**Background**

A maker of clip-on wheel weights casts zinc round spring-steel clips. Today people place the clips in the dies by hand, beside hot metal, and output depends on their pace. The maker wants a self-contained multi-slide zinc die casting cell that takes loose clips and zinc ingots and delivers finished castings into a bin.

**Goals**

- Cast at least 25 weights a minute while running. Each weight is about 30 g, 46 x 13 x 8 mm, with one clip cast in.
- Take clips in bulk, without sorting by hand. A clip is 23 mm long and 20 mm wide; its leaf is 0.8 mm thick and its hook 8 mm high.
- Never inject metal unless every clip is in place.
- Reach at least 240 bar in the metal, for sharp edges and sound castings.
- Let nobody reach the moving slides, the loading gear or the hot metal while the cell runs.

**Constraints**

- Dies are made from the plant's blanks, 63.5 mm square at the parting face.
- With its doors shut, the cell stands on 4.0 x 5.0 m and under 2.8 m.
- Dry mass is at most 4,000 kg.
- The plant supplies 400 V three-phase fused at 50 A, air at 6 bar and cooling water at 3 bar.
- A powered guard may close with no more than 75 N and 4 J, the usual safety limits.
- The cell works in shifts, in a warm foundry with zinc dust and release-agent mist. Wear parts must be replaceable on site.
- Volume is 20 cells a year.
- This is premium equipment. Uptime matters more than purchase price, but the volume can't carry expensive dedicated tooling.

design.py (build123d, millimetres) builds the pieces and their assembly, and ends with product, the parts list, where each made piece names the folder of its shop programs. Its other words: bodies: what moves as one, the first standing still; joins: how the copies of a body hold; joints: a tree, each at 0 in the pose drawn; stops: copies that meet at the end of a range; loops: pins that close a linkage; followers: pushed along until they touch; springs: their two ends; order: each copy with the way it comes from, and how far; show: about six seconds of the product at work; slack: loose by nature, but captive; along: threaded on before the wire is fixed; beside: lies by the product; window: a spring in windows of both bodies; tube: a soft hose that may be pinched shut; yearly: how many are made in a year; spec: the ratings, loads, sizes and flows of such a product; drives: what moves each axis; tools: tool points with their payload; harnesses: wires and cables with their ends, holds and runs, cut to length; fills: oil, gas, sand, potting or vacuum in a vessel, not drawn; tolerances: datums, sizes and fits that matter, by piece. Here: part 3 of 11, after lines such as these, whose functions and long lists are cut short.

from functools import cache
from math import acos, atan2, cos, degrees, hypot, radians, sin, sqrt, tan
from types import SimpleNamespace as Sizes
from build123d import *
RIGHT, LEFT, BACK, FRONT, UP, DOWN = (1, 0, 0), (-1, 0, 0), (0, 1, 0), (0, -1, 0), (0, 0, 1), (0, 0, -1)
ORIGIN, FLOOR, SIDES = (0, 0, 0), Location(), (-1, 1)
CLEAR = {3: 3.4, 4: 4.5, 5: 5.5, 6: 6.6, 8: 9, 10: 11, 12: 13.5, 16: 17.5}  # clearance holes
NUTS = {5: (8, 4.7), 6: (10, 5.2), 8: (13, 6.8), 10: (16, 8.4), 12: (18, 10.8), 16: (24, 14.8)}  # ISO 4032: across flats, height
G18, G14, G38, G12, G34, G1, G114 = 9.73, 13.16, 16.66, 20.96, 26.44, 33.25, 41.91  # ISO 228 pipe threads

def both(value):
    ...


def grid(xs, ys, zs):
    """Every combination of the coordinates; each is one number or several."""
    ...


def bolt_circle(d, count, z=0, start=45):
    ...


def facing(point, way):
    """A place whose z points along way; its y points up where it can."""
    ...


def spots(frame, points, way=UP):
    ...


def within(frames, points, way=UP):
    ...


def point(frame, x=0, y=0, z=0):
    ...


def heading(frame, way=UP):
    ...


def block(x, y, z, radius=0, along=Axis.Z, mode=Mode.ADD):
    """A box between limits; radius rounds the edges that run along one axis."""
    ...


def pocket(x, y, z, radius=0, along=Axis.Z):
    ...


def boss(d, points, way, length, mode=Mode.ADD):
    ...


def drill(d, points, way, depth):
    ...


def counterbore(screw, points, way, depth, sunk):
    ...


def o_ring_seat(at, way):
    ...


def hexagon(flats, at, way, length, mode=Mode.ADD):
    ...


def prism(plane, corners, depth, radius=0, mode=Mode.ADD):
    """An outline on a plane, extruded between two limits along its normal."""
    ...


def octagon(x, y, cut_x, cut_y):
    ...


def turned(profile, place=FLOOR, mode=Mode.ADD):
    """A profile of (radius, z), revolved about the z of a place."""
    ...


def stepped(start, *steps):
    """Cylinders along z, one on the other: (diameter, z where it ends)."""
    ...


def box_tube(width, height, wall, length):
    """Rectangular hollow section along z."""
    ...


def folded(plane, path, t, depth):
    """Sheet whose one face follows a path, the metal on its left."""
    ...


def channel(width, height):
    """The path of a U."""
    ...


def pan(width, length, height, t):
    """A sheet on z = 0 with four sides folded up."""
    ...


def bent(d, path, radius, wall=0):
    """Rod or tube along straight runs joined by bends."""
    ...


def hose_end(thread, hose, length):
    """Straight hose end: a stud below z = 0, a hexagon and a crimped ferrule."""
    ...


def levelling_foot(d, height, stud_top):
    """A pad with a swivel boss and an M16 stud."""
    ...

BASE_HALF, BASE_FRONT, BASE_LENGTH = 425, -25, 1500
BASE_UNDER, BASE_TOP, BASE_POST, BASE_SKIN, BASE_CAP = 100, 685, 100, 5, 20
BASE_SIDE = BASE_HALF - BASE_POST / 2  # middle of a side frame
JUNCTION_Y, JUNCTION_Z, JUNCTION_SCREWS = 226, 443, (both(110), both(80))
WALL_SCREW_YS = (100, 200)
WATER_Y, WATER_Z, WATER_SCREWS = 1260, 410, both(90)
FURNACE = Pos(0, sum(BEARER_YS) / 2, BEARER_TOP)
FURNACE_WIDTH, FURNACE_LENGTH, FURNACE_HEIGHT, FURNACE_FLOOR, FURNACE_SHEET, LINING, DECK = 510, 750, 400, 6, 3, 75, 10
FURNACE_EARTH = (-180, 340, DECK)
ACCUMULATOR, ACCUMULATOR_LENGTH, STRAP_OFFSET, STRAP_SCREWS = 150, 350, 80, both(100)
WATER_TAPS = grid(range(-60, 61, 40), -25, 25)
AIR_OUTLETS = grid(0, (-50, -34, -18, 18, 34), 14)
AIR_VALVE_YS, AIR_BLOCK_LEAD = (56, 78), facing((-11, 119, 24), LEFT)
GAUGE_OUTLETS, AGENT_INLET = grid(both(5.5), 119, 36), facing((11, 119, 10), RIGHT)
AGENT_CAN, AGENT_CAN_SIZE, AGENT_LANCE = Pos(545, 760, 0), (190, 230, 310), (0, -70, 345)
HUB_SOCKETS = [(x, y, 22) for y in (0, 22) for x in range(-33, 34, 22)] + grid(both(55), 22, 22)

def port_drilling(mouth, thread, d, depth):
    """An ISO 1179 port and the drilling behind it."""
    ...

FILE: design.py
@cache
def make_water_manifold():
    with BuildPart() as piece:
        block(220, 50, (0, 50))
        for side in SIDES:  # flow and return
            port_drilling(facing((side * 110, -8, 25), (side, 0, 0)), G12, 14, 100)
        drill(G14, WATER_TAPS, BACK, 17)
        counterbore(6, grid(WATER_SCREWS, 12, 50), DOWN, 50, 20)
    return piece.part


@cache
def make_water_tap():
    with BuildPart() as piece:
        hose_end(G14, 16, 75)
        block(24, 24, (14, 44), 4)
        block(10, (12, 18), (22, 70), 2)
    return piece.part


@cache
def make_air_unit():
    # lockable valve, filter and regulator on a wall bracket
    with BuildPart() as piece:
        block((0, 4), (-70, 15), 190)
        block((4, 105), (-88, -28), (20, 80), 6)
        boss(52, (72, -58, 20), DOWN, 150)
        boss(14, (72, -58, -130), DOWN, 25)
        boss(42, (72, -58, 80), UP, 55)
        boss(42, (72, -88, 50), FRONT, 22)
        drill(CLEAR[8], grid(0, 0, JUNCTION_SCREWS[1]), RIGHT, 4)
    return piece.part


@cache
def make_air_distributor():
    # One solenoid valve times the two blow-offs, behind a regulator. The other times the three sprays, and strokes a pump that meters release agent into their air.
    # Two back-pressure switches watch the core dies' hook pockets
    with BuildPart() as piece:
        block(22, (-62, 128), (0, 14), 3)
        boss(13, AIR_OUTLETS, UP, 10)
        boss(13, (11, 50, 7), RIGHT, 12)
        for y in AIR_VALVE_YS:
            block(22, (y - 10, y + 10), (14, 44), 2)
            boss(12, (0, y, 44), UP, 10)
        block(22, (110, 128), (14, 32), 3)
        boss(8, GAUGE_OUTLETS, DOWN, 4)
        boss(11, point(AGENT_INLET), RIGHT, 10)
        drill(CLEAR[8], grid(0, (0, WALL_SCREW_YS[1] - WALL_SCREW_YS[0]), 0), UP, 14)
    return piece.part


@cache
def make_release_agent_can():
    # with a suction lance and foot valve in its cap
    with BuildPart() as piece:
        width, length, height = AGENT_CAN_SIZE
        block(width, length, (0, height), 25)
        fillet(piece.edges().group_by(Axis.Z)[-1], 15)
        boss(56, (*AGENT_LANCE[:2], height), UP, 22)
        boss(12, AGENT_LANCE, DOWN, 15)
        bent(20, [(0, -20, height - 5), (0, -20, height + 35), (0, 85, height + 35), (0, 85, height - 5)], 18)
    return piece.part


@cache
def make_sensor_hub():
    with BuildPart() as piece:
        block(130, (-18, 36), (0, 22), 5)
        boss(15, HUB_SOCKETS, UP, 18)
        drill(CLEAR[5], grid(both(50), 0, 0), UP, 22)
    return piece.part


# ---------------------------------------------------------------- Chute and bin

CHUTE_SLOPE, CHUTE_WIDTH, CHUTE_HEIGHT, CHUTE_ENDS = 25, 140, 170, (-335, 250)
WALL = Pos(BASE_SIDE + 25, 0, BASE_TOP)
WALL_HEIGHT = 245
CHUTE = WALL * Pos(0, 10, WALL_HEIGHT) * Rot(0, CHUTE_SLOPE, 0)
CATCH_LENGTH, CATCH_WALL, CATCH_LIP = 185, 70, (188, 38)
BIN, BIN_WIDTH, BIN_LENGTH, BIN_HEIGHT, BIN_LEGS = Pos(708, -125, 0), 240, 450, 560, 230


@cache
def make_chute():
    # deeper than it is wide, it is welded from two halves
    with BuildPart() as piece:
        folded(Plane.YZ, [(0, 0), (CHUTE_WIDTH / 2, 0), (CHUTE_WIDTH / 2, CHUTE_HEIGHT)], 2, CHUTE_ENDS[1] - CHUTE_ENDS[0])
    return piece.part


@cache
def make_catch_tray():
    # the chute's mouth: it passes under the loader, and its lip reaches the sill of the crosshead's window
    with BuildPart() as piece:
        folded(Plane.YZ, [(-CHUTE_WIDTH / 2, CATCH_WALL), (-CHUTE_WIDTH / 2, 0), (CHUTE_WIDTH / 2, 0), CATCH_LIP], 2, (-CATCH_LENGTH, 0))
        lip = Plane((0, CHUTE_WIDTH / 2, 0), x_dir=RIGHT, z_dir=(0, -CATCH_LIP[1], CATCH_LIP[0] - CHUTE_WIDTH / 2))
        prism(lip, [(0, 78), (0, 130), (-100, 130), (-70, 78)], 20, mode=Mode.SUBTRACT)  # clears a spray jet
    return piece.part


@cache
def make_chute_wall():
    with BuildPart() as piece:
        folded(Plane.XZ, [(-50, 0), (0, 0), (0, WALL_HEIGHT), (-70, WALL_HEIGHT + 70 * tan(radians(CHUTE_SLOPE)))], 4, (-225, 15))
        drill(CLEAR[8], grid(-25, WALL_SCREW_YS, 0), UP, 4)
    return piece.part


@cache
def make_parts_bin():
    with BuildPart() as piece:
        block(BIN_WIDTH, BIN_LENGTH, (-BIN_LEGS, BIN_HEIGHT), 8)
        pocket(BIN_WIDTH - 4, BIN_LENGTH - 4, (-BIN_LEGS, 0), 6)
        pocket(BIN_WIDTH - 60, BIN_LENGTH, (-BIN_LEGS, -30))
        pocket(BIN_WIDTH - 4, BIN_LENGTH - 4, (2, BIN_HEIGHT), 6)
        pocket(100, BIN_LENGTH, (BIN_HEIGHT - 70, BIN_HEIGHT - 40), 12, Axis.Y)  # hand holes
    return piece.part


# ---------------------------------------------------------------- Hydraulic power unit

TANK = Pos(-1143, 930, 0)  # on the floor, under the middle of the front wall
TANK_WIDTH, TANK_LENGTH, TANK_FLOOR, TANK_TOP, TANK_END, TANK_LID = 670, 915, 180, 480, 10, 10
TROUGH_WIDTH, LID_TOP, PAD = TANK_WIDTH - 14, TANK_TOP + TANK_LID, 15
PUMP_X, MOTOR_Y, RISER, BELL = -97, 400, 100, 160
MOTOR = TANK * facing((PUMP_X, MOTOR_Y, LID_TOP + RISER + 132), FRONT)  # IEC 132M B35, on its flange
MOTOR_FEET, MOTOR_FLANGE = grid(both(108), -114, (-89, -267)), bolt_circle(265, 4)
PUMP = MOTOR * Pos(0, 0, BELL)  # SAE B two-bolt flange
BELL_RIM, BELL_FLANGE, BELL_DECK, MOTOR_SPIGOT, MOTOR_RECESS, PUMP_SPIGOT = 300, 20, 20, 230, 5, 101.6
BELL_OUTSIDE, BELL_INSIDE = [(118, BELL_FLANGE), (100, BELL)], [(90, BELL - BELL_DECK), (108, MOTOR_RECESS)]
BELL_WINDOW = (80, (40, 125), 15)  # width, ends, corner radius
BELL_COVER, BELL_COVER_LAP, BELL_COVER_SCREW = 3, 8, (-111, 0, 133)
SUCTION_Y, SUCTION_SCREWS = 110, bolt_circle(120, 4)
BREATHER = (-262, 280, LID_TOP)
RELIEF, RELIEF_SCREWS = TANK * Pos(200, 130, LID_TOP), grid(both(65), both(45), 0)
SIGHT_X, SIGHT_ZS, LEVEL_SWITCH = -254, (325, 452), (165, 0, 320)
TANK_ACCUMULATOR = TANK * facing((-TROUGH_WIDTH / 2 - PAD - STRAP_OFFSET, -10, 364), BACK) * Rot(0, 0, 90)
TANK_STRAPS = [TANK_ACCUMULATOR * Pos(0, 0, z) for z in (110, 270)]
COOLER, FILTER, COOLER_OUT = TANK * facing((108, -PAD, 100), FRONT), TANK * facing((175, -PAD, 452), FRONT), 68
WATER_TRAIN = COOLER * facing((-175, 28, COOLER_OUT), LEFT)
WATER_VALVE = WATER_TRAIN * Pos(0, 0, 150) * Rot(0, 0, 90)
PAD_FOOT = 11  # the feet of cooler and filter
BULB_WELL, BULB_WELL_HEIGHT = (-148, 0, COOLER_OUT), 90  # in the cooler's bonnet, for the water valve's bulb
WATER_RETURN = COOLER * facing((-175, -22, COOLER_OUT), LEFT)
FILTER_INLETS = grid((-55, 0), 45, COOLER_OUT)
OIL_ENDS = [PUMP * facing((62, 20, 170), RIGHT), RELIEF * facing((-85, 0, 40), LEFT), *spots(RELIEF, grid(70, both(20), 275), RIGHT),
            *spots(FILTER, FILTER_INLETS, BACK), RELIEF * facing((20, -60, 40), FRONT)]
RELIEF_VALVE, RELIEF_DRAIN = RELIEF * facing((-35, -60, 40), FRONT), (-35, -25, 0)
SUCTION_PIPE, SUCTION_WALL, SUCTION_FOOT = 42.4, 3.2, -190
PUMP_UNDER, SUCTION_SOCKET, SUCTION_SOCKET_DEPTH = 75, 42, 20
SUCTION_TOP, SUCTION_SPIGOT = MOTOR.position.Z - LID_TOP - PUMP_UNDER + SUCTION_SOCKET_DEPTH - 1, SUCTION_SOCKET - 0.09  # the pipe stands 19 deep in the pump's socket, past its O-ring
CASE_DRAIN = facing((75, 100, 35), RIGHT)  # from the highest port of the pump's case, which so stays full
COOLER_OUTLET = (-60, 0, 26)  # the floor of a socket with an O-ring, on the side toward the tank
COOLER_PIPE, COOLER_PIPE_WALL, COOLER_PIPE_BEND = 28, 2, 56
COOLER_PIPE_X, COOLER_PIPE_Y = 48, 100  # it ends under the oil, across the baffle from the suction pipe
COOLER_PIPE_PATH = [(0, -PAD - COOLER_OUTLET[2], 100), (0, COOLER_PIPE_Y, 100), (0, COOLER_PIPE_Y, 260)]
TANK_BACK = TANK * Pos(0, TANK_LENGTH, 0) * Rot(0, 0, 180)
TANK_DRAIN, DUMP_PORT, CASE_DRAIN_PORT = (200, 0, TANK_FLOOR + 20), (-280, 0, 260), (-175, 0, 320)
DUMP_ELBOW = TANK_BACK * facing(DUMP_PORT, FRONT) * Rot(0, 0, 160)  # under the oil
CASE_DRAIN_ELBOW = TANK_BACK * facing(CASE_DRAIN_PORT, FRONT) * Rot(0, 0, 90)  # 60 under the oil, across the baffle from the suction pipe
CLEANOUT_Z, CLEANOUT_SCREWS = 330, bolt_circle(240, 6, start=0)


def bell_wall():
    with BuildSketch(Plane.XZ) as section:
        rim, recess, seat = BELL_RIM / 2, MOTOR_SPIGOT / 2, PUMP_SPIGOT / 2
        Polygon((recess, 0), (rim, 0), (rim, BELL_FLANGE), *BELL_OUTSIDE, (seat, BELL), (seat, BELL - BELL_DECK), *BELL_INSIDE, (recess, MOTOR_RECESS), align=None)
        fillet([section.vertices().sort_by_distance(wall[0])[0] for wall in (BELL_OUTSIDE, BELL_INSIDE)], 6)
    revolve(section.sketch, Axis.Z)


def bell_skin(inner, outer, width, ends, radius):
    """A patch on the window's side of the bell housing, between two heights over its cone."""
    with BuildPart(mode=Mode.PRIVATE) as patch:
        turned([(r + inner, z) for r, z in BELL_OUTSIDE] + [(r + outer, z) for r, z in BELL_OUTSIDE[::-1]])
        block((-BELL_RIM / 2, 0), width, ends, radius, Axis.X, Mode.INTERSECT)
    return patch.part


def tank_end():
    folded(Plane.YZ, [(0, TANK_TOP), (0, 0), (80, 0)], TANK_END, TANK_WIDTH)


@cache
def make_tank_trough():
    with BuildPart() as piece:
        folded(Plane.XZ, channel(TROUGH_WIDTH, TANK_TOP - TANK_FLOOR), 4, TANK_LENGTH - 2 * TANK_END)
        drill(COOLER_PIPE + 0.2, (COOLER_PIPE_X, COOLER_PIPE_Y - TANK_LENGTH / 2, 0), UP, 4)
    return piece.part


@cache
def make_tank_front():
    with BuildPart() as piece:
        tank_end()
        drill(10, grid(SIGHT_X, 0, SIGHT_ZS), BACK, TANK_END)
        drill(G12, LEVEL_SWITCH, BACK, TANK_END)
        drill(COOLER_PIPE + 0.2, (COOLER_PIPE_X, 0, COOLER_PIPE_PATH[0][2]), BACK, TANK_END)
    return piece.part


@cache
def make_tank_back():
    with BuildPart() as piece:
        tank_end()
        drill(200, (0, 0, CLEANOUT_Z), BACK, TANK_END)
        drill(G12, TANK_DRAIN, BACK, TANK_END)
        drill(G34, [DUMP_PORT, CASE_DRAIN_PORT], BACK, TANK_END)
        drill(8, [(x, 0, CLEANOUT_Z + z) for x, z, _ in CLEANOUT_SCREWS], BACK, TANK_END)
    return piece.part


@cache
def make_cleanout_gasket():
    with BuildPart() as piece:
        stepped(0, (270, 2))
        drill(200, ORIGIN, UP, 2)
        drill(CLEAR[8], CLEANOUT_SCREWS, UP, 2)
    return piece.part


@cache
def make_cleanout_cover():
    with BuildPart() as piece:
        stepped(0, (270, 5))
        drill(CLEAR[8], CLEANOUT_SCREWS, UP, 5)
    return piece.part


@cache
def make_tank_baffle():
    with BuildPart() as piece:
        block(650, (0, 200), 3)
    return piece.part


@cache
def make_tank_lid():
    with BuildPart() as piece:
        block(TANK_WIDTH + 6, (-3, TANK_LENGTH + 3), (-TANK_LID, 0), 5)
        drill(92, (PUMP_X, SUCTION_Y, 0), DOWN, TANK_LID)
        drill(8, [(PUMP_X + x, SUCTION_Y + y, 0) for x, y, _ in SUCTION_SCREWS], DOWN, TANK_LID)
        drill(G34, (*BREATHER[:2], 0), DOWN, TANK_LID)
        here = (TANK * Pos(0, 0, LID_TOP)).inverse() * RELIEF
        drill(10, [point(here, *p) for p in RELIEF_SCREWS], DOWN, TANK_LID)
        drill(14, point(here, *RELIEF_DRAIN), DOWN, TANK_LID)
    return piece.part


@cache
def make_tank_pad():
    with BuildPart() as piece:
        block(230, 30, (-PAD, 0))
        drill(8, grid(STRAP_SCREWS, 0, 0), DOWN, PAD)
    return piece.part


@cache
def make_motor_riser():
    with BuildPart() as piece:
        box_tube(80, RISER, 10, 330)
        drill(10, grid(0, RISER / 2, (49, 227)), FRONT, 14)
    return piece.part


@cache
def make_pump_motor():
    with BuildPart() as piece:
        stepped(-440, (230, -425), (256, -340), (222, -14), (300, 0), (230, 4))
        with PolarLocations(0, 12, angular_range=180):
            block(256, 5, (-335, -64))
        block((-205, -100), 130, (-290, -150), 10, Axis.X)
        for side in SIDES:
            block((side * 50, side * 128), (-132, -114), (-295, -64))
            block((side * 50, side * 75), (-120, -80), (-295, -64))
            drill(24, grid(side * 108, -114, (-89, -267)), BACK, 200)
        drill(12, MOTOR_FEET, FRONT, 18)
        drill(14.5, MOTOR_FLANGE, DOWN, 14)
        drill(40.1, (0, 0, 4), DOWN, 64)
    return piece.part


@cache
def make_motor_shaft():
    with BuildPart() as piece:
        stepped(-58, (40, 0), (38, 80))
        block(10, (14, 22), (8, 78))
    return piece.part


@cache
def make_shaft_coupling():
    # two keyed hubs with a spider between their jaws
    with BuildPart() as piece:
        stepped(40, (76, 85), (80, 109), (66, 144))
        drill(38, (0, 0, 40), UP, 69)
        pocket(10, (14, 22.3), (40, 85))
        drill(8, (0, 38, 60), FRONT, 18)
        drill(22.23, (0, 0, 109), UP, 35)
        pocket(6.35, (8, 14.2), (109, 144))
        drill(8, (0, 33, 131), FRONT, 20)
    return piece.part


@cache
def make_hub_screw():
    with BuildPart() as piece:
        stepped(-16, (8, 0))
        hexagon(4, ORIGIN, DOWN, 4, Mode.SUBTRACT)
    return piece.part


@cache
def make_bell_housing():
    # IEC 132 B5 recess below, SAE B recess above; the window reaches the coupling's screws
    with BuildPart() as piece:
        bell_wall()
        pocket((-BELL_RIM / 2, -PUMP_SPIGOT / 2), *BELL_WINDOW, Axis.X)
        drill(6, BELL_COVER_SCREW, RIGHT, 30)
        drill(12, MOTOR_FLANGE, UP, BELL_FLANGE)
        drill(12, grid(both(73), 0, BELL), DOWN, BELL_DECK)
    return piece.part


@cache
def make_coupling_cover():
    # its plug fills the window, and a screw keeps it there
    with BuildPart() as piece:
        width, (low, high), radius = BELL_WINDOW
        add(bell_skin(0, BELL_COVER, width + 2 * BELL_COVER_LAP, (low - BELL_COVER_LAP, high + 2 * BELL_COVER_LAP + 2), radius + BELL_COVER_LAP))
        add(bell_skin(-BELL_COVER, 1, width - 0.6, (low + 0.3, high - 0.3), radius))
        boss(14, BELL_COVER_SCREW, RIGHT, 6.2)
        drill(CLEAR[6], BELL_COVER_SCREW, RIGHT, 12)
    return piece.part


@cache
def make_pump():
    with BuildPart() as piece:
        stepped(-9.7, (101.6, 0), (116, 60))
        block(176, 60, (0, 14), 28)
        block(124, 2 * PUMP_UNDER, (60, 225), 22)
        block(70, (75, 125), (130, 235), 5)
        boss(26, grid(both(17), 100, 235), UP, 55)
        stepped(225, (90, 262))
        drill(25.1, (0, 0, -9.7), UP, 50)
        drill(CLEAR[12], grid(both(73), 0, 0), UP, 14)
        drill(SUCTION_SOCKET, (0, -PUMP_UNDER, MOTOR_Y - BELL - SUCTION_Y), BACK, SUCTION_SOCKET_DEPTH)  # suction socket with an O-ring
        x, y, z = point(CASE_DRAIN)
        hexagon(27, (0, 52, z), BACK, 16)
        bent(18, [(0, 60, z), (0, y, z), (x - 2, y, z)], 24)
        boss(29, (x, y, z), LEFT, 40)
        drill(G12, (62, 20, 170), LEFT, 15)
    return piece.part


@cache
def make_pump_shaft():
    with BuildPart() as piece:
        stepped(-41, (22.23, -9.7), (25, 38))
        block(6.35, (8, 14), (-40, -18))
    return piece.part


@cache
def make_suction_pipe():
    # its top is turned to fit the pump's socket, with a lead-in for the O-ring
    with BuildPart() as piece:
        bore, pipe, spigot = SUCTION_PIPE / 2 - SUCTION_WALL, SUCTION_PIPE / 2, SUCTION_SPIGOT / 2
        low, high = SUCTION_FOOT + 26, SUCTION_TOP - 26
        turned([(bore, SUCTION_FOOT), (G114 / 2, SUCTION_FOOT), (G114 / 2, low), (pipe, low), (pipe, high), (spigot, high), (spigot, SUCTION_TOP - 3), (spigot - 1, SUCTION_TOP), (bore, SUCTION_TOP)])
    return piece.part


@cache
def make_suction_strainer():
    # it lifts out through the lid with its pipe and flange
    with BuildPart() as piece:
        stepped(-90, (86, -84), (82, -6), (86, 0))
        hexagon(55, ORIGIN, UP, 18)
        drill(G114, ORIGIN, UP, 18)
        drill(78, (0, 0, -84), UP, 78)
        drill(36, ORIGIN, DOWN, 6)
        with PolarLocations(0, 9, angular_range=180):
            pocket(90, 6, (-80, -10))
    return piece.part


@cache
def make_cooler_pipe():
    # leads the cooled oil up through the tank's floor
    with BuildPart() as piece:
        bent(COOLER_PIPE, COOLER_PIPE_PATH, COOLER_PIPE_BEND, COOLER_PIPE_WALL)
    return piece.part


@cache
def make_suction_flange():
    with BuildPart() as piece:
        stepped(0, (150, 8))
        drill(42.6, ORIGIN, UP, 8)
        drill(CLEAR[8], SUCTION_SCREWS, UP, 8)
    return piece.part


@cache
def make_filler_breather():
    with BuildPart() as piece:
        stepped(-10, (G34, 0), (50, 30), (80, 100))
        fillet(piece.edges().sort_by(Axis.Z)[-1], 10)
    return piece.part


@cache
def make_relief_block():
    # the pump's oil passes the check valve, the relief valve and the branch to the accumulator, and rises to the filter
    with BuildPart() as piece:
        here = RELIEF.inverse()
        block(170, 120, (0, 80))
        drill(16, (-85, 0, 40), RIGHT, 110)
        drill(G12, (-85, 0, 40), RIGHT, 36)
        port_drilling(Pos(20, 0, 80), G34, 18, 45)
        for mouth in (RELIEF_VALVE, OIL_ENDS[6]):
            port_drilling(here * mouth, G12, 14, 60)
        drill(12, RELIEF_DRAIN, UP, 40)
        o_ring_seat(RELIEF_DRAIN, UP)
        counterbore(10, [(x, y, 80) for x, y, _ in RELIEF_SCREWS], DOWN, 80, 45)
    return piece.part


@cache
def make_pump_check_valve():
    # screwed in behind the hose end, it keeps the accumulators from driving the pump
    with BuildPart() as piece:
        stepped(-16, (G12, 0))
        drill(5, bolt_circle(11, 4), DOWN, 16)
    return piece.part


@cache
def make_relief_valve():
    with BuildPart() as piece:
        stepped(-50, (14, -42), (11, -28), (14, -14), (G12, 0), (24, 50), (10, 62), (36, 78))  # its nose parts the pressure from the drain
        hexagon(27, ORIGIN, UP, 14)
    return piece.part


@cache
def make_pressure_filter():
    with BuildPart() as piece:
        stepped(-15, (G34, 0), (44, 15), (76, 160))
        block(100, 86, (160, 230), 12)
        drill(G12, grid(50, both(20), 195), LEFT, 15)
    return piece.part


@cache
def make_sight_gauge():
    with BuildPart() as piece:
        block(34, 175, (0, 18), 14)
        boss(16, (0, -45, 16), BACK, 90)
        drill(CLEAR[10], grid(0, both((SIGHT_ZS[1] - SIGHT_ZS[0]) / 2), 0), UP, 18)
    return piece.part


@cache
def make_level_switch():
    with BuildPart() as piece:
        stepped(-90, (14, -8), (G12, 0), (30, 12))
        block(76, 50, (12, 50), 5)
        boss(18, (-20, 25, 31), BACK, 55)
    return piece.part


@cache
def make_oil_cooler():
    # shell and tube, two water passes
    with BuildPart() as piece:
        axis = Pos(0, 0, COOLER_OUT) * Rot(0, 90, 0)
        turned([(0, -175), (48, -175), (64, -160), (64, -135), (54, -135), (54, 135), (64, 135), (64, 160), (48, 175), (0, 175)], axis)
        for side in (1, -1):  # the bolts of the end caps
            for x, y, _ in bolt_circle(108, 4):
                hexagon(13, point(axis, x, y, side * 160), (side, 0, 0), 14)
        for x in STRAP_SCREWS:
            block((x - 15, x + 15), (-40, 100), (0, PAD_FOOT))
            block((x - 15, x + 15), 50, (PAD_FOOT, 24))
        drill(CLEAR[8], grid(STRAP_SCREWS, 85, 0), UP, PAD_FOOT)
        boss(46, (105, 0, COOLER_OUT), BACK, 85)
        hexagon(22, BULB_WELL, BACK, BULB_WELL_HEIGHT)
        drill(G34, (105, 85, COOLER_OUT), FRONT, 16)
        boss(44, COOLER_OUTLET, DOWN, 22)
        drill(COOLER_PIPE + 0.1, COOLER_OUTLET, DOWN, 22)
        drill(G12, grid(-175, (28, -22), COOLER_OUT), RIGHT, 15)
    return piece.part


@cache
def make_return_pipe():
    with BuildPart() as piece:
        stepped(-14, (G34, 236))
        drill(20, (0, 0, -14), UP, 250)
    return piece.part


@cache
def make_return_filter():
    with BuildPart() as piece:
        block(230, 30, (0, PAD_FOOT))
        block(170, 90, (6, 105), 12)
        drill(CLEAR[8], grid(STRAP_SCREWS, 0, 0), UP, PAD_FOOT)
        drill(G34, (38, -45, COOLER_OUT), BACK, 16)
        drill(G12, FILTER_INLETS, FRONT, 15)
    return piece.part


@cache
def make_water_strainer():
    # with its union
    with BuildPart() as piece:
        stepped(-12, (G12, 0), (27, 150))
        for z, flats in ((0, 34), (55, 40), (128, 34)):
            hexagon(flats, (0, 0, z), UP, 22)
        drill(G12, (0, 0, 150), DOWN, 14)
    return piece.part


@cache
def make_water_valve():
    # thermostatic, with its bellows above and its spring below
    with BuildPart() as piece:
        stepped(-12, (G12, 0), (36, 110))
        boss(44, (0, -80, 55), BACK, 160)
        boss(56, (0, 30, 55), BACK, 35)
        drill(G12, (0, 0, 110), DOWN, 14)
    return piece.part


@cache
def make_water_tee():
    # a branch feeds the dies
    with BuildPart() as piece:
        stepped(-12, (G12, 0), (32, 85), (24, 110))
        hexagon(38, (0, 0, 60), UP, 22)
        boss(28, (0, 0, 30), (0, -1, 1), 85)
    return piece.part


@cache
def make_water_outlet():
    with BuildPart() as piece:
        stepped(-12, (G12, 0), (30, 50))
        hexagon(34, ORIGIN, UP, 20)
        boss(28, (0, 0, 38), (2, -1, 3), 80)
    return piece.part


# ---------------------------------------------------------------- Enclosures
# An enclosure's frame lies in the middle of its back: z toward the door, y up, hinges at -x.

SHEET, DOOR, DOOR_GAP, LATCH_IN, PANEL_HOLE = 1.5, 17, 3, 45, 22.5
GUTTER, HINGE_GUTTER, LAND, LAND_HEIGHT = 12, 30, 15, 14  # a rim stands up inside the door, with a gutter round it and a land for the seal
SEAL, SEAL_WIDTH = 6, 12  # the shut door squeezes it by a quarter
HINGE_AXIS, HINGE_LEAF, HINGE_KNUCKLE, HINGE_PIN, HINGE_LIFT = (7, 13), 24, 9, 5, 9  # concealed in the gutter: from the box's side and edge
LATCH_BITE = 6  # how far a tongue reaches behind the land
STAY_Y, STAY_PINS, STAY_REACH, STAY_THICK, STAY_PIN = 38, (150, 250), 22, 3, 6  # door stays: above the box's floor; pins on door and rim, from the hinge
SHELF_TOP = 228  # of the feeder table
JUNCTION = Sizes(name="junction", width=482, height=410, depth=205, swing=112, latches=both(139), frame=facing((-BASE_HALF, JUNCTION_Y, JUNCTION_Z), LEFT))
CABINET = Sizes(name="cabinet", width=996, height=1010, depth=510, swing=105, latches=both(350), frame=facing((-1051, 2480, 1385), FRONT))
HEATER_BOX = Sizes(name="heater box", width=996, height=1010, depth=220, swing=105, latches=both(350), frame=CABINET.frame * Rot(0, 180, 0))

FEEDER_BOX = Sizes(name="feeder box", width=610, height=604, depth=185, swing=119, latches=both(202), frame=facing((228, -1390, SHELF_TOP + 20 + 302), FRONT))
VALVE_BOX = Sizes(name="valve box", width=392, height=406, depth=135, swing=119, latches=(0,), frame=facing((5, -1136, SHELF_TOP + 203), LEFT))
ENCLOSURES, STAYED = [JUNCTION, CABINET, HEATER_BOX, FEEDER_BOX, VALVE_BOX], [CABINET, HEATER_BOX]
GLAND_ROW = range(-150, 151, 50)
JUNCTION_GLANDS = grid(GLAND_ROW, JUNCTION.height / 2, (45, 95))
JUNCTION_SOCKETS = grid(JUNCTION.width / 2, (165, 130), 50) + grid(JUNCTION.width / 2, (-20, -55, -90), (45, 115))
SOCKET_BACK = 22  # to where a socket's leads leave its potting
BOARD, LAMINATE, BOARD_SCREWS = JUNCTION.frame * Pos(0, 0, 12), 2, grid(both(75), both(45), 0)
BOARD_COLUMNS = range(-54, 43, 24)  # of the valves' terminals
JUNCTION_RAIL, FEEDER_RAIL = JUNCTION.frame * Pos(0, -130, SHEET), FEEDER_BOX.frame * Pos(-90, -90, SHEET) * Rot(0, 0, 90)
FEEDER_GLANDS = grid(-FEEDER_BOX.width / 2, [y - 91 for y in GLAND_ROW], 56)
GLAND_PLATES = [*spots(JUNCTION.frame * Pos(0, -SHEET, 0), JUNCTION_GLANDS[6:8], FRONT), FEEDER_BOX.frame * Pos(SHEET, 0, 0) * facing(FEEDER_GLANDS[3], RIGHT)]
FEEDER_CONTROLS = grid((-115, -22, 75), 140, 0) + [(205, 160, 0)]
FEEDER_TERMINALS = (2, 11, 21, 27, 33, 38, 43)  # the middle one of each cable
STAND_XS, STAND_YS, STAND_TUBE, STAND_FOOT = (-1250, -630), (2030, 2650), 50, 130
STAND_TOP = CABINET.frame.position.Z - CABINET.height / 2
ROOF_PLATE = 6  # it carries the transformers and the lifting eyes
ROOF = Pos(0, 0, STAND_TOP + CABINET.height - SHEET + ROOF_PLATE)
LOOM_SLOT, LOOM_SLOT_Y, GROMMET_LIP = (200, 56), -468, 4
MAIN_SWITCH, MAIN_SWITCH_AT = 56, (300, 200)
BEACON, EYES = ROOF * Pos(-1385, 2040, 0), [(-1515, 2110, 0), (-590, 2300, 0)]
TRANSFORMERS = [Sizes(at=ROOF * Pos(-1032, 2185, 0), width=256, depth=290, height=218), Sizes(at=ROOF * Pos(-788, 2150, 0), width=212, depth=220, height=170)]
CABINET_SCREWS = grid(STAND_XS, (2110, 2400), STAND_TOP)
POWER_GLANDS, CABINET_GLANDS = [spots(CABINET.frame, grid(xs, -CABINET.height / 2, 380), FRONT) for xs in ((0, -60), range(60, 361, 60))]
BACK_SCREWS = grid(both(420), both(425), 0)
GEAR_PLATE = CABINET.frame * Pos(0, 0, SHEET + NUTS[8][1])
RAIL_YS, RAIL_LENGTH = (280, 30, -220), 780
RAILS = spots(GEAR_PLATE, grid(0, RAIL_YS, 3))
DUCT, DUCT_ABOVE, DUCT_PITCH, DUCT_SCREWS = 40, 125, 30, both(315)
DUCTS = within(RAILS, (0, DUCT_ABOVE, 0))
BREAKERS, CONTACTORS = spots(RAILS[0], grid((*range(-330, -149, 60), *range(160, 341, 60)), 0, 0)), spots(RAILS[0], grid((-60, 0, 60), 0, 0))
POWER_SUPPLY, SAFETY_RELAY, GUARD_RELAY, CONTROLLER, LIMITER = spots(RAILS[1], grid((-300, -210, -150, 100, 330), 0, 0))
RELAY_RAIL, MAINS_RAIL = spots(HEATER_BOX.frame, grid(-120, (100, -200), SHEET))
HEATER_RELAYS = spots(RELAY_RAIL, grid(range(-120, 121, 60), 0, 0))
ENTRY = HEATER_BOX.frame * facing((-120, -HEATER_BOX.height / 2, 70), FRONT)
ENTRY_CUTOUT, ENTRY_HOLES = (112, 36), {"mains": (-40, 22), "pot": (-12, 14), "nozzle": (12, 14), "gate": (36, 8), "rear": (48, 8)}  # for each cable: its place and size
EARTH_SCREWS = [FURNACE * Pos(0, 0, FURNACE_HEIGHT) * Pos(FURNACE_EARTH), GEAR_PLATE * Pos(410, -200, 3)]
RING_TERMINAL = 2.8  # with its toothed washer
COOLER_SCREWS = grid(CABINET.width / 2, (-295, 275), (190, 440))


def face_of(box):
    """The door's outer face."""
    return box.frame * Pos(0, 0, box.depth + DOOR_GAP + DOOR)


def hinges_of(box):
    return spots(box.frame, grid(HINGE_AXIS[0] - box.width / 2, both(box.height / 2 - 90), box.depth + HINGE_AXIS[1]))


def latches_of(box):
    return spots(face_of(box), grid(box.width / 2 - LATCH_IN, box.latches, 0))


def rim_limits(box, inset):
    """Limits in x and y, so far inside the gutter."""
    return (HINGE_GUTTER + inset - box.width / 2, box.width / 2 - GUTTER - inset), both(box.height / 2 - GUTTER - inset)


def stay_of(box):
    """Its bar swings on the door's bracket, and the slot runs on the rim's until the door is open."""
    axis = box.frame * Pos(HINGE_AXIS[0] - box.width / 2, STAY_Y - box.height / 2, box.depth + HINGE_AXIS[1])
    door, rim = [Vector(x, 0, seat - SHEET - HINGE_AXIS[1] - STAY_REACH) for x, seat in zip(STAY_PINS, (DOOR_GAP + DOOR, LAND_HEIGHT))]
    return Sizes(bar=axis * Plane(door, x_dir=rim - door, z_dir=BACK).location, brackets=[axis * Pos(rim), axis * Pos(door) * Rot(0, 0, 180)],
                 shut=(rim - door).length, open=(rim - door.rotate(Axis.Y, -box.swing)).length)


def enclosure_rim(box):
    """Its four feet are welded on the edges of the box; the door's seal lies on its land."""
    (left, right), (low, high) = rim_limits(box, 0)
    foot, land = box.depth - SHEET, box.depth + LAND_HEIGHT - SHEET
    block(*rim_limits(box, 2 * SHEET), (land, land + SHEET))
    for side, x, y in zip(SIDES, (left, right), (low, high)):
        for plane, wall, edge, length in ((Plane.XZ, x, box.width / 2, rim_limits(box, 2 * SHEET)[1]), (Plane.YZ, y, box.height / 2, rim_limits(box, 2 * SHEET)[0])):
            folded(plane, [(wall - side * LAND, land), (wall - side * SHEET, land), (wall - side * SHEET, foot), (side * edge, foot)][::side], SHEET, length)
        block(box.width, (y + side * SHEET, side * box.height / 2), (foot, box.depth))
        block((x + side * SHEET, side * box.width / 2), 2 * high + SHEET, (foot, box.depth))
    pocket(*rim_limits(box, LAND), (land, land + SHEET), 3)


def enclosure_door(box):
    """Its face lies on z = 0, its rim points to -z."""
    folded(Plane.XZ, channel(box.width, -DOOR)[::-1], SHEET, box.height - 4 * SHEET)
    folded(Plane.YZ, channel(box.height, -DOOR)[::-1], SHEET, box.width - 4 * SHEET)
    drill(PANEL_HOLE, grid(box.width / 2 - LATCH_IN, box.latches, 0), DOWN, SHEET)


def door_seal(box):
    block(*rim_limits(box, LAND - SEAL_WIDTH), (-SHEET - SEAL, -SHEET))
    pocket(*rim_limits(box, LAND), (-SHEET - SEAL, 0))


def transformer_feet(unit, z=0):
    return grid(both(unit.width / 2 - 30), both(unit.depth / 2 + 12), z)


def transformer(unit):
    block(unit.width, unit.depth, (0, unit.height), 5, Axis.Y)
    block(unit.width - 20, unit.depth + 48, (0, 3))
    for nut in transformer_feet(unit):  # weld nuts
        hexagon(NUTS[6][0], nut, UP, 8)
    drill(6, transformer_feet(unit), UP, 8)
    for z in range(40, unit.height - 20, 35):  # louvres
        for side in SIDES:
            pocket((-unit.width / 2, 3 - unit.width / 2), (side * 30, side * (unit.depth / 2 - 20)), (z, z + 12))


def cabinet_end():
    """The floor lies on the shell's edge."""
    block(CABINET.width, (0, SHEET), (0, CABINET.depth - SHEET))


def loom_slot():
    pocket(LOOM_SLOT[0], tuple(LOOM_SLOT_Y + y for y in both(LOOM_SLOT[1] / 2)), (0, SHEET), 16)


def earth_screw_hole(case):
    drill(10, (*point(case.frame.inverse() * EARTH_SCREWS[1])[:2], 0), UP, SHEET)


def switch_cutout(x, y):
    half = MAIN_SWITCH / 2 + 0.1
    pocket((x - half, x + half), (y - half, y + half), (-SHEET, 0), 2)


def rail_device(width, height, depth):
    """Snaps over a 35 x 7.5 rail that lies on z = 0."""
    block(width, height, (4, 0.7 * depth))
    block(width, min(height, 45), (4, depth))
    pocket(width, 35.2, (6.4, 7.5))
    pocket(width, 34, (4, 7.5))


@cache
def make_hinge_pin_half():
    # the door's edge swings under its arm, and stops against it
    with BuildPart() as piece:
        boss(HINGE_KNUCKLE, ORIGIN, FRONT, HINGE_LEAF)
        boss(HINGE_PIN, ORIGIN, BACK, HINGE_LIFT)
        block((0, 19), (-HINGE_LEAF, 0), (0, HINGE_KNUCKLE / 2))
        block((13, 19), (-HINGE_LEAF, 0), (-HINGE_AXIS[1], 0))
    return piece.part


@cache
def make_hinge_socket_half():
    with BuildPart() as piece:
        boss(HINGE_KNUCKLE, ORIGIN, BACK, HINGE_LEAF)
        block((-3, 16), (0.5, HINGE_LEAF), (1.5, DOOR_GAP + DOOR - SHEET - HINGE_AXIS[1]))
        drill(HINGE_PIN + 0.1, ORIGIN, BACK, HINGE_LIFT + 2)
    return piece.part


@cache
def make_door_stay():
    # the keyhole lets go of the rim's pin when the door is lifted off
    with BuildPart() as piece:
        stay, slot = stay_of(CABINET), STAY_PIN + 0.2
        block((-10, stay.open + 12), 18, STAY_THICK, 5)
        drill(slot, (0, 0, -STAY_THICK / 2), UP, STAY_THICK)
        drill(STAY_PIN + 4.5, (stay.shut, 0, -STAY_THICK / 2), UP, STAY_THICK)
        pocket((stay.shut, stay.open + STAY_PIN / 2), slot, STAY_THICK, STAY_PIN / 2)
    return piece.part


@cache
def make_stay_bracket():
    # with its riveted pin
    with BuildPart() as piece:
        seat = STAY_THICK / 2 + 0.05
        folded(Plane.YZ, [(-seat, -9), (-seat, STAY_REACH), (-22, STAY_REACH)], 3, 30)
        boss(STAY_PIN, (0, -seat, 0), BACK, 2 * seat)
        boss(STAY_PIN + 4, (0, seat, 0), BACK, 2)
    return piece.part


@cache
def make_latch_housing():
    with BuildPart() as piece:
        block(28, 34, (0, 4), 5)
        stepped(-21, (22, 0))
        drill(12.1, (0, 0, 4), DOWN, 25)
    return piece.part


@cache
def make_latch_cam():
    # its tongue is cranked up to the rim's land, and has ramps that draw the door onto its seal
    with BuildPart() as piece:
        under, land = -DOOR - DOOR_GAP - SHEET, LAND_HEIGHT - DOOR - DOOR_GAP - SHEET
        stepped(under, (12, 4), (15, 6))
        block((-9, 15), 18, (under - 3, under))
        block((12, 15), 18, (under, land - 3))
        prism(Plane.YZ, [(-9, land - 3), (9, land - 3), (9, land - 2), (3, land), (-3, land), (-9, land - 2)], (12, LATCH_IN - GUTTER - LAND + LATCH_BITE))
        pocket(2, 15, (4.5, 6))
    return piece.part


@cache
def make_panel_nut():
    with BuildPart() as piece:
        stepped(0, (28, 5))
        drill(22, ORIGIN, UP, 5)
    return piece.part


@cache
def make_cable_gland():
    with BuildPart() as piece:
        stepped(-8, (16, 0), (15.2, 5.5), (21.2, 20), (17, 25))
        hexagon(19, ORIGIN, UP, 3.5)
        drill(9, (0, 0, -8), UP, 33)
    return piece.part


@cache
def make_power_gland():
    with BuildPart() as piece:
        stepped(-8, (20, 0), (19, 6), (26, 24), (21, 30))
        hexagon(24, ORIGIN, UP, 4)
        drill(12, (0, 0, -8), UP, 38)
    return piece.part


@cache
def make_gland_nut(thread=16):
    with BuildPart() as piece:
        hexagon(thread + 4, ORIGIN, UP, 4)
        drill(thread, ORIGIN, UP, 4)
    return piece.part


@cache
def make_panel_socket():
    with BuildPart() as piece:
        stepped(-SOCKET_BACK, (14, -10), (16, 0), (12, 14))
        hexagon(19, ORIGIN, UP, 4)
        drill(10, (0, 0, 14), DOWN, 9)
        stepped(0, (8, 14))
    return piece.part


@cache
def make_push_button():
    with BuildPart() as piece:
        stepped(-45, (20, -12), (22, 0), (29.5, 8), (23, 12))
    return piece.part


@cache
def make_selector_switch():
    with BuildPart() as piece:
        stepped(-45, (20, -12), (22, 0), (29.5, 10))
        block(8, 27, (10, 27), 2)
    return piece.part


@cache
def make_key_switch():
    # with its key, and the spare key on a ring
    with BuildPart() as piece:
        stepped(-45, (20, -12), (22, 0), (29.5, 10), (22, 24))
        block(9, 2, (24, 34))
        boss(22, (0, -1.5, 42), BACK, 3)
        with Locations((13, 0, 42)):
            Torus(7, 1)
        spare = Pos(18, 0, 43) * Rot(0, 40, 0)
        boss(18, point(spare, 7, -1), BACK, 2)
        with Locations(spare * Pos(26, 0, 0)):
            Box(26, 2, 8)
    return piece.part


@cache
def make_stop_button():
    # with the round plate under its bezel
    with BuildPart() as piece:
        turned([(0, -45), (10, -45), (10, -12), (11, -12), (11, 0), (23, 0), (23, 1.5), (15, 1.5), (15, 12), (9, 12), (9, 24), (27, 24), (27, 32), (16, 39), (0, 40)])
    return piece.part


@cache
def make_main_switch():
    # flush type: its body, with clamps for 25 mm2 at 18 pitch, latches in a square cut-out
    with BuildPart() as piece:
        block(MAIN_SWITCH, MAIN_SWITCH, (-60, 0), 3)
        barb = MAIN_SWITCH / 2 + 0.8
        prism(Plane.XZ, [(-barb, -SHEET), (barb, -SHEET), (barb - 1, -12), (1 - barb, -12)], 30)
        block(66, 72, (0, 14), 5)
        stepped(14, (52, 24))
        block(14, 58, (24, 42), 4)
    return piece.part


@cache
def make_junction_box():
    with BuildPart() as piece:
        pan(JUNCTION.width, JUNCTION.height, JUNCTION.depth - SHEET, SHEET)
        drill(CLEAR[8], grid(*JUNCTION_SCREWS, 0), UP, SHEET)
        drill(16, JUNCTION_GLANDS, FRONT, SHEET)
        drill(16, JUNCTION_SOCKETS, LEFT, SHEET)
        drill(4.2, BOARD_SCREWS, UP, SHEET)
    return piece.part


@cache
def make_junction_box_rim():
    with BuildPart() as piece:
        enclosure_rim(JUNCTION)
    return piece.part


@cache
def make_junction_door():
    with BuildPart() as piece:
        enclosure_door(JUNCTION)
    return piece.part


@cache
def make_junction_seal():
    with BuildPart() as piece:
        door_seal(JUNCTION)
    return piece.part


@cache
def make_interface_board():
    # reads the oil switches and drives the valve coils
    with BuildPart() as piece:
        block(160, 100, (0, LAMINATE), 3)
        drill(3.2, BOARD_SCREWS, UP, LAMINATE)
    return piece.part


@cache
def make_board_standoff():
    with BuildPart() as piece:
        stepped(0, (4.2, 12))
        drill(3, ORIGIN, UP, 12)
    return piece.part


@cache
def make_stand_leg():
    with BuildPart() as piece:
        box_tube(STAND_TUBE, STAND_TUBE, 4, STAND_TOP - STAND_FOOT)
    return piece.part


@cache
def make_stand_rail():
    with BuildPart() as piece:
        box_tube(STAND_TUBE, STAND_TUBE, 8, STAND_YS[1] - STAND_YS[0] - STAND_TUBE)
        drill(8, [(0, STAND_TUBE / 2, y - STAND_YS[0] - STAND_TUBE / 2) for _, y, _ in CABINET_SCREWS[:2]], FRONT, 10)
    return piece.part


@cache
def make_small_foot():
    with BuildPart() as piece:
        levelling_foot(96, 30, 170)
        hexagon(24, (0, 0, STAND_FOOT - 12), DOWN, 14)  # its lock nut
    return piece.part


@cache
def make_cabinet_shell():
    with BuildPart() as piece:
        folded(Plane.XZ, channel(CABINET.width, CABINET.depth - SHEET), SHEET, CABINET.height - 2 * SHEET)
        drill(CLEAR[8], BACK_SCREWS, UP, SHEET)
        drill(CLEAR[6], COOLER_SCREWS, LEFT, SHEET)
        loom_slot()  # cables to the heater box
        earth_screw_hole(CABINET)
        for y in (-195, 175):  # air to and from the cooler
            drill(140, (CABINET.width / 2, y, 315), LEFT, SHEET)
    return piece.part


@cache
def make_cabinet_floor():
    with BuildPart() as piece:
        cabinet_end()
        here = (CABINET.frame * Pos(0, -CABINET.height / 2, 0)).inverse()
        drill(CLEAR[8], [point(here, *p) for p in CABINET_SCREWS], BACK, SHEET)
        drill(16, [point(here * gland) for gland in CABINET_GLANDS], BACK, SHEET)
        drill(20, [point(here * gland) for gland in POWER_GLANDS], BACK, SHEET)
    return piece.part


@cache
def make_cabinet_roof():
    with BuildPart() as piece:
        block(CABINET.width, (SHEET - ROOF_PLATE, SHEET), (0, CABINET.depth - SHEET))
        here = (CABINET.frame * Pos(0, CABINET.height / 2, 0) * Rot(0, 0, 180)).inverse()
        drill(CLEAR[16], [point(here * ROOF, *p) for p in EYES], BACK, ROOF_PLATE)
        drill(PANEL_HOLE, point(here * BEACON), BACK, ROOF_PLATE)
        drill(CLEAR[6], [point(here * unit.at, *p) for unit in TRANSFORMERS for p in transformer_feet(unit)], BACK, ROOF_PLATE)
        drill(30, [point(here * unit.at) for unit in TRANSFORMERS], BACK, ROOF_PLATE)
    return piece.part


@cache
def make_cabinet_door():
    with BuildPart() as piece:
        enclosure_door(CABINET)
    return piece.part


@cache
def make_cabinet_seal():
    with BuildPart() as piece:
        door_seal(CABINET)
    return piece.part


@cache
def make_heater_box():
    with BuildPart() as piece:
        pan(HEATER_BOX.width, HEATER_BOX.height, HEATER_BOX.depth - SHEET, SHEET)
        x, y, z = point(HEATER_BOX.frame.inverse() * ENTRY)
        pocket((x - ENTRY_CUTOUT[0] / 2, x + ENTRY_CUTOUT[0] / 2), (y, y + SHEET), (z - ENTRY_CUTOUT[1] / 2, z + ENTRY_CUTOUT[1] / 2), 3, Axis.Y)
        drill(CLEAR[8], BACK_SCREWS, UP, SHEET)
        loom_slot()
        earth_screw_hole(HEATER_BOX)
    return piece.part


@cache
def make_cabinet_rim():
    with BuildPart() as piece:
        enclosure_rim(CABINET)
    return piece.part


@cache
def make_heater_box_door():
    with BuildPart() as piece:
        enclosure_door(HEATER_BOX)
        switch_cutout(*MAIN_SWITCH_AT)
    return piece.part


@cache
def make_gear_plate():
    with BuildPart() as piece:
        block(900, 910, (0, 3), 5)
        drill(CLEAR[8], BACK_SCREWS, UP, 3)
        drill(4, grid(both(RAIL_LENGTH / 2 - 15), RAIL_YS, 0) + grid(DUCT_SCREWS, [y + DUCT_ABOVE for y in RAIL_YS], 0), UP, 3)
        drill(6, point(GEAR_PLATE.inverse() * EARTH_SCREWS[1]), DOWN, 3)
    return piece.part


@cache
def make_din_rail(length=RAIL_LENGTH):
    # EN 60715, 35 x 7.5
    with BuildPart() as piece:
        prism(Plane.YZ, [(-13.5, 0), (13.5, 0), (13.5, 6.5), (17.5, 6.5), (17.5, 7.5), (12.5, 7.5), (12.5, 1), (-12.5, 1), (-12.5, 7.5), (-17.5, 7.5), (-17.5, 6.5), (-13.5, 6.5)], length)
        drill(CLEAR[4], grid(both(length / 2 - 15), 0, 0), UP, 1)
    return piece.part


@cache
def make_rail_device(width, height, depth):
    with BuildPart() as piece:
        rail_device(width, height, depth)
    return piece.part


@cache
def make_slotted_duct():
    with BuildPart() as piece:
        block(RAIL_LENGTH, DUCT, (0, DUCT))
        pocket(RAIL_LENGTH, DUCT - 4, (2, DUCT))
        with GridLocations(DUCT_PITCH, 0, RAIL_LENGTH // DUCT_PITCH - 1, 1):
            pocket(DUCT_PITCH - 10, DUCT, (8, DUCT))
        drill(CLEAR[4], grid(DUCT_SCREWS, 0, 0), UP, 2)
    return piece.part


@cache
def make_gland_plate():
    # welded inside a box, it takes a row of glands without nuts
    with BuildPart() as piece:
        block(340, 30, (0, 5), 4)
        drill(16, grid(GLAND_ROW, 0, 0), UP, 5)
    return piece.part


@cache
def make_socket_plate():
    # welded inside the junction box, it takes the sockets without nuts
    with BuildPart() as piece:
        block((-5, 0), (-110, 185), (25, 135), 4, Axis.X)
        drill(16, [(0, y, z) for _, y, z in JUNCTION_SOCKETS], LEFT, 5)
    return piece.part


@cache
def make_cable_entry():
    # its lips hold it in the cut-out of a 24-pole connector
    with BuildPart() as piece:
        width, depth = ENTRY_CUTOUT
        block(width + 16, depth + 16, (0, 8), 8)
        block(width, depth, (-SHEET, 0), 3)
        block(width + 3, depth + 3, (-SHEET - 4, -SHEET), 4)
        for x, d in ENTRY_HOLES.values():
            drill(d, (x, 0, 8), DOWN, 20)
    return piece.part


@cache
def make_edge_grommet():
    # lines the slot between cabinet and heater box
    with BuildPart() as piece:
        width, height = LOOM_SLOT
        block(width, height, 2 * SHEET, 16)
        for side in SIDES:
            block(width + 2 * GROMMET_LIP, height + 2 * GROMMET_LIP, (side * SHEET, side * (SHEET + 2)), 20)
        pocket(width - 6, height - 6, 20, 13)
    return piece.part


@cache
def make_cabinet_cooler():
    with BuildPart() as piece:
        block((0, 165), (-340, 330), (150, 480), 6, Axis.Y)
        for x in (35, 80, 125):
            pocket((x, x + 8), (-320, 310), (477, 480))
        drill(6, [(0, y, z) for _, y, z in COOLER_SCREWS], RIGHT, 17)
    return piece.part


@cache
def make_heater_transformer():
    with BuildPart() as piece:
        unit = TRANSFORMERS[0]
        transformer(unit)
        with GridLocations(13, 0, 13, 1):  # cooling ribs on its back
            block(3, (unit.depth / 2, unit.depth / 2 + 50), (10, unit.height - 10))
        pocket((-unit.width / 2, 6 - unit.width / 2), 16, (3, unit.height))
    return piece.part


@cache
def make_control_transformer():
    with BuildPart() as piece:
        transformer(TRANSFORMERS[1])
    return piece.part


@cache
def make_eye_bolt():
    # DIN 580 M16
    with BuildPart() as piece:
        stepped(-27, (16, 0), (35, 12))
        with Locations(Pos(0, 0, 30.5) * Rot(90, 0, 0)):
            Torus(24.5, 7)
    return piece.part


@cache
def make_beacon_base():
    # with its tie rod and cap
    with BuildPart() as piece:
        turned([(0, -15), (11, -15), (11, 0), (35, 0), (35, 8), (16, 30), (12.5, 95), (33, 100), (33, 148), (35, 150), (35, 163), (4, 163), (4, 358), (35, 358), (35, 366), (31, 370), (0, 370)])
    return piece.part


@cache
def make_beacon_lens():
    with BuildPart() as piece:
        stepped(0, (64, 4), (70, 12), (67, 57), (70, 65))
        drill(4, bolt_circle(69, 18, 14), UP, 41)  # flutes spread the light
        drill(8, ORIGIN, UP, 65)
    return piece.part


# ---------------------------------------------------------------- Console

CONSOLE = Pos(-2155, -70, 0)  # on the floor, under the post
DESK = CONSOLE * Pos(-18, 0, 0)
DESK_WIDTH, DESK_SHEET, DESK_UNDER = 610, 2, 948
DESK_OUTLINE = [(125, 1489), (88, 1489), (-12, 1128), (-252, 1035), (-252, DESK_UNDER), (125, DESK_UNDER)]  # y, z
CONSOLE_POST, LEG_UNDER, LEG_HEIGHT, LEG_WIDTH, LEG_START, LEG_END, HUB, POST_FLANGE = 100, 100, 75, 50, 34.5, 400, 6, 12
LEGS = [CONSOLE * Rot(0, 0, 16 + 72 * k) for k in range(5)]
CASTOR_AT, CASTOR_WHEEL, CASTOR_TRAIL = LEG_END - 28, 76, 20
CASTORS = [Pos(point(leg, CASTOR_AT, 0, LEG_UNDER)) for leg in LEGS]
CASTOR_AXLE = (CASTOR_TRAIL, 0, CASTOR_WHEEL / 2 - LEG_UNDER)
DESK_BACK = DESK * facing((0, DESK_OUTLINE[0][0], 0), BACK)
HANDLE_X, HANDLE_Y = 275, -215
POST_SCREWS = grid(both(70), both(70), 0)
REAR_SCREWS = grid(both(DESK_WIDTH / 2 - 12), (1020, 1420), 0)
SCREEN_SCREWS = grid(both(205), both(120), 0)


def desk_face(k):
    """The middle of a face of the desk's outline."""
    (y0, z0), (y1, z1) = DESK_OUTLINE[k], DESK_OUTLINE[k + 1]
    return Pos(0, (y0 + y1) / 2, (z0 + z1) / 2) * Rot(degrees(atan2(z0 - z1, y0 - y1)), 0, 0)


SCREEN_FACE, KEY_FACE = desk_face(1), desk_face(2)
SCREEN, KEYS = DESK * SCREEN_FACE, DESK * KEY_FACE * Pos(0, 0, 1)
KEY_PITCH = 60
KEY_LAYOUT = {"selector": [(0, 1), (4, -1)], "key": [(1, 1), (4, 1)], "black": [(2, 1)], "blue": [(3, 1), (-0.5, -1)],
              "amber": [(5, 1), (2, -1), (3, -1)], "green": [(2, 0), (3, 0)], "red": [(4, 0)], "stop": [(5, -1)]}  # column, row


def keys(*kinds):
    return [(KEY_PITCH * column - 80, 55 * row, 0) for kind in kinds or KEY_LAYOUT for column, row in KEY_LAYOUT[kind]]


def desk_side(hand):
    """The flange at the back takes the rear cover."""
    back = DESK_OUTLINE[0][0]
    prism(Plane.YZ, [(min(y, back - 2 * DESK_SHEET), z) for y, z in DESK_OUTLINE], (0, -hand * DESK_SHEET))
    folded(Plane.XY, [(0, back - 20), (0, back), (-hand * 22, back)][::hand], DESK_SHEET, (DESK_UNDER + 8, DESK_OUTLINE[0][1] - 8))
    drill(4, grid(-hand * 12, back, [z for _, z, _ in REAR_SCREWS[:2]]), FRONT, DESK_SHEET)


@cache
def make_console_hub():
    # the legs are welded between two of these
    with BuildPart() as piece:
        block(CONSOLE_POST + 4, CONSOLE_POST + 4, (0, HUB), 8)
        drill(40, ORIGIN, UP, HUB)
    return piece.part


@cache
def make_console_leg():
    with BuildPart() as piece:
        box_tube(LEG_WIDTH, LEG_HEIGHT, 3, LEG_END - LEG_START)
        drill(CLEAR[10], (0, -LEG_HEIGHT / 2, CASTOR_AT - LEG_START), BACK, 5)
    return piece.part


@cache
def make_console_post():
    with BuildPart() as piece:
        box_tube(CONSOLE_POST, CONSOLE_POST, 3, DESK_UNDER - LEG_UNDER - LEG_HEIGHT - HUB - POST_FLANGE)
    return piece.part


@cache
def make_post_flange():
    with BuildPart() as piece:
        block(180, 180, (-POST_FLANGE, 0), 8)
        drill(60, ORIGIN, DOWN, POST_FLANGE)
        drill(8, POST_SCREWS, DOWN, POST_FLANGE)
    return piece.part


@cache
def make_castor_fork():
    with BuildPart() as piece:
        stepped(-16, (46, -5), (22, 0), (10, 18))
        for side in SIDES:
            prism(Plane.XZ, [(-17, -14), (17, -14), (CASTOR_TRAIL + 9, CASTOR_AXLE[2] - 8), (CASTOR_TRAIL - 9, CASTOR_AXLE[2] - 8)], (side * 13, side * 15.5))
        boss(8, (CASTOR_TRAIL, -18, CASTOR_AXLE[2]), BACK, 36)
    return piece.part


@cache
def make_castor_wheel():
    with BuildPart() as piece:
        boss(CASTOR_WHEEL, (0, -12.5, 0), BACK, 25)
        fillet(piece.edges().filter_by(GeomType.CIRCLE), 6)
        drill(8.1, (0, -12.5, 0), BACK, 25)
    return piece.part


@cache
def make_desk_floor():
    with BuildPart() as piece:
        block(DESK_WIDTH - 2 * DESK_SHEET, (DESK_OUTLINE[4][0] + DESK_SHEET, DESK_OUTLINE[5][0]), (0, 4))
        here = DESK.inverse() * CONSOLE
        drill(60, point(here), UP, 4)
        drill(CLEAR[8], [point(here, *p) for p in POST_SCREWS] + grid(both(HANDLE_X), HANDLE_Y, 0), UP, 4)
    return piece.part


@cache
def make_desk_skin():
    with BuildPart() as piece:
        folded(Plane.YZ, DESK_OUTLINE[:5], DESK_SHEET, DESK_WIDTH - 2 * DESK_SHEET)
        prism(Plane(SCREEN_FACE), octagon(190, 140, 5, 5), 10, mode=Mode.SUBTRACT)
        drill(CLEAR[4], [point(SCREEN_FACE, *p) for p in SCREEN_SCREWS], heading(SCREEN_FACE, DOWN), DESK_SHEET)
        drill(PANEL_HOLE, [point(KEY_FACE, *p) for p in keys()], heading(KEY_FACE, DOWN), DESK_SHEET)
    return piece.part


@cache
def make_left_desk_side():
    with BuildPart() as piece:
        desk_side(-1)
    return piece.part


@cache
def make_right_desk_side():
    with BuildPart() as piece:
        desk_side(1)
    return piece.part


@cache
def make_desk_cover():
    with BuildPart() as piece:
        block(DESK_WIDTH, (DESK_UNDER, DESK_OUTLINE[0][1]), (0, SHEET), 3)
        drill(CLEAR[4], REAR_SCREWS, UP, SHEET)
        for z in range(1330, 1410, 16):
            pocket(200, (z, z + 5), (0, SHEET), 2)
    return piece.part


@cache
def make_key_plate():
    with BuildPart() as piece:
        block(570, 222, (-1, 0), 5)
        drill(PANEL_HOLE, keys(), DOWN, 1)
    return piece.part
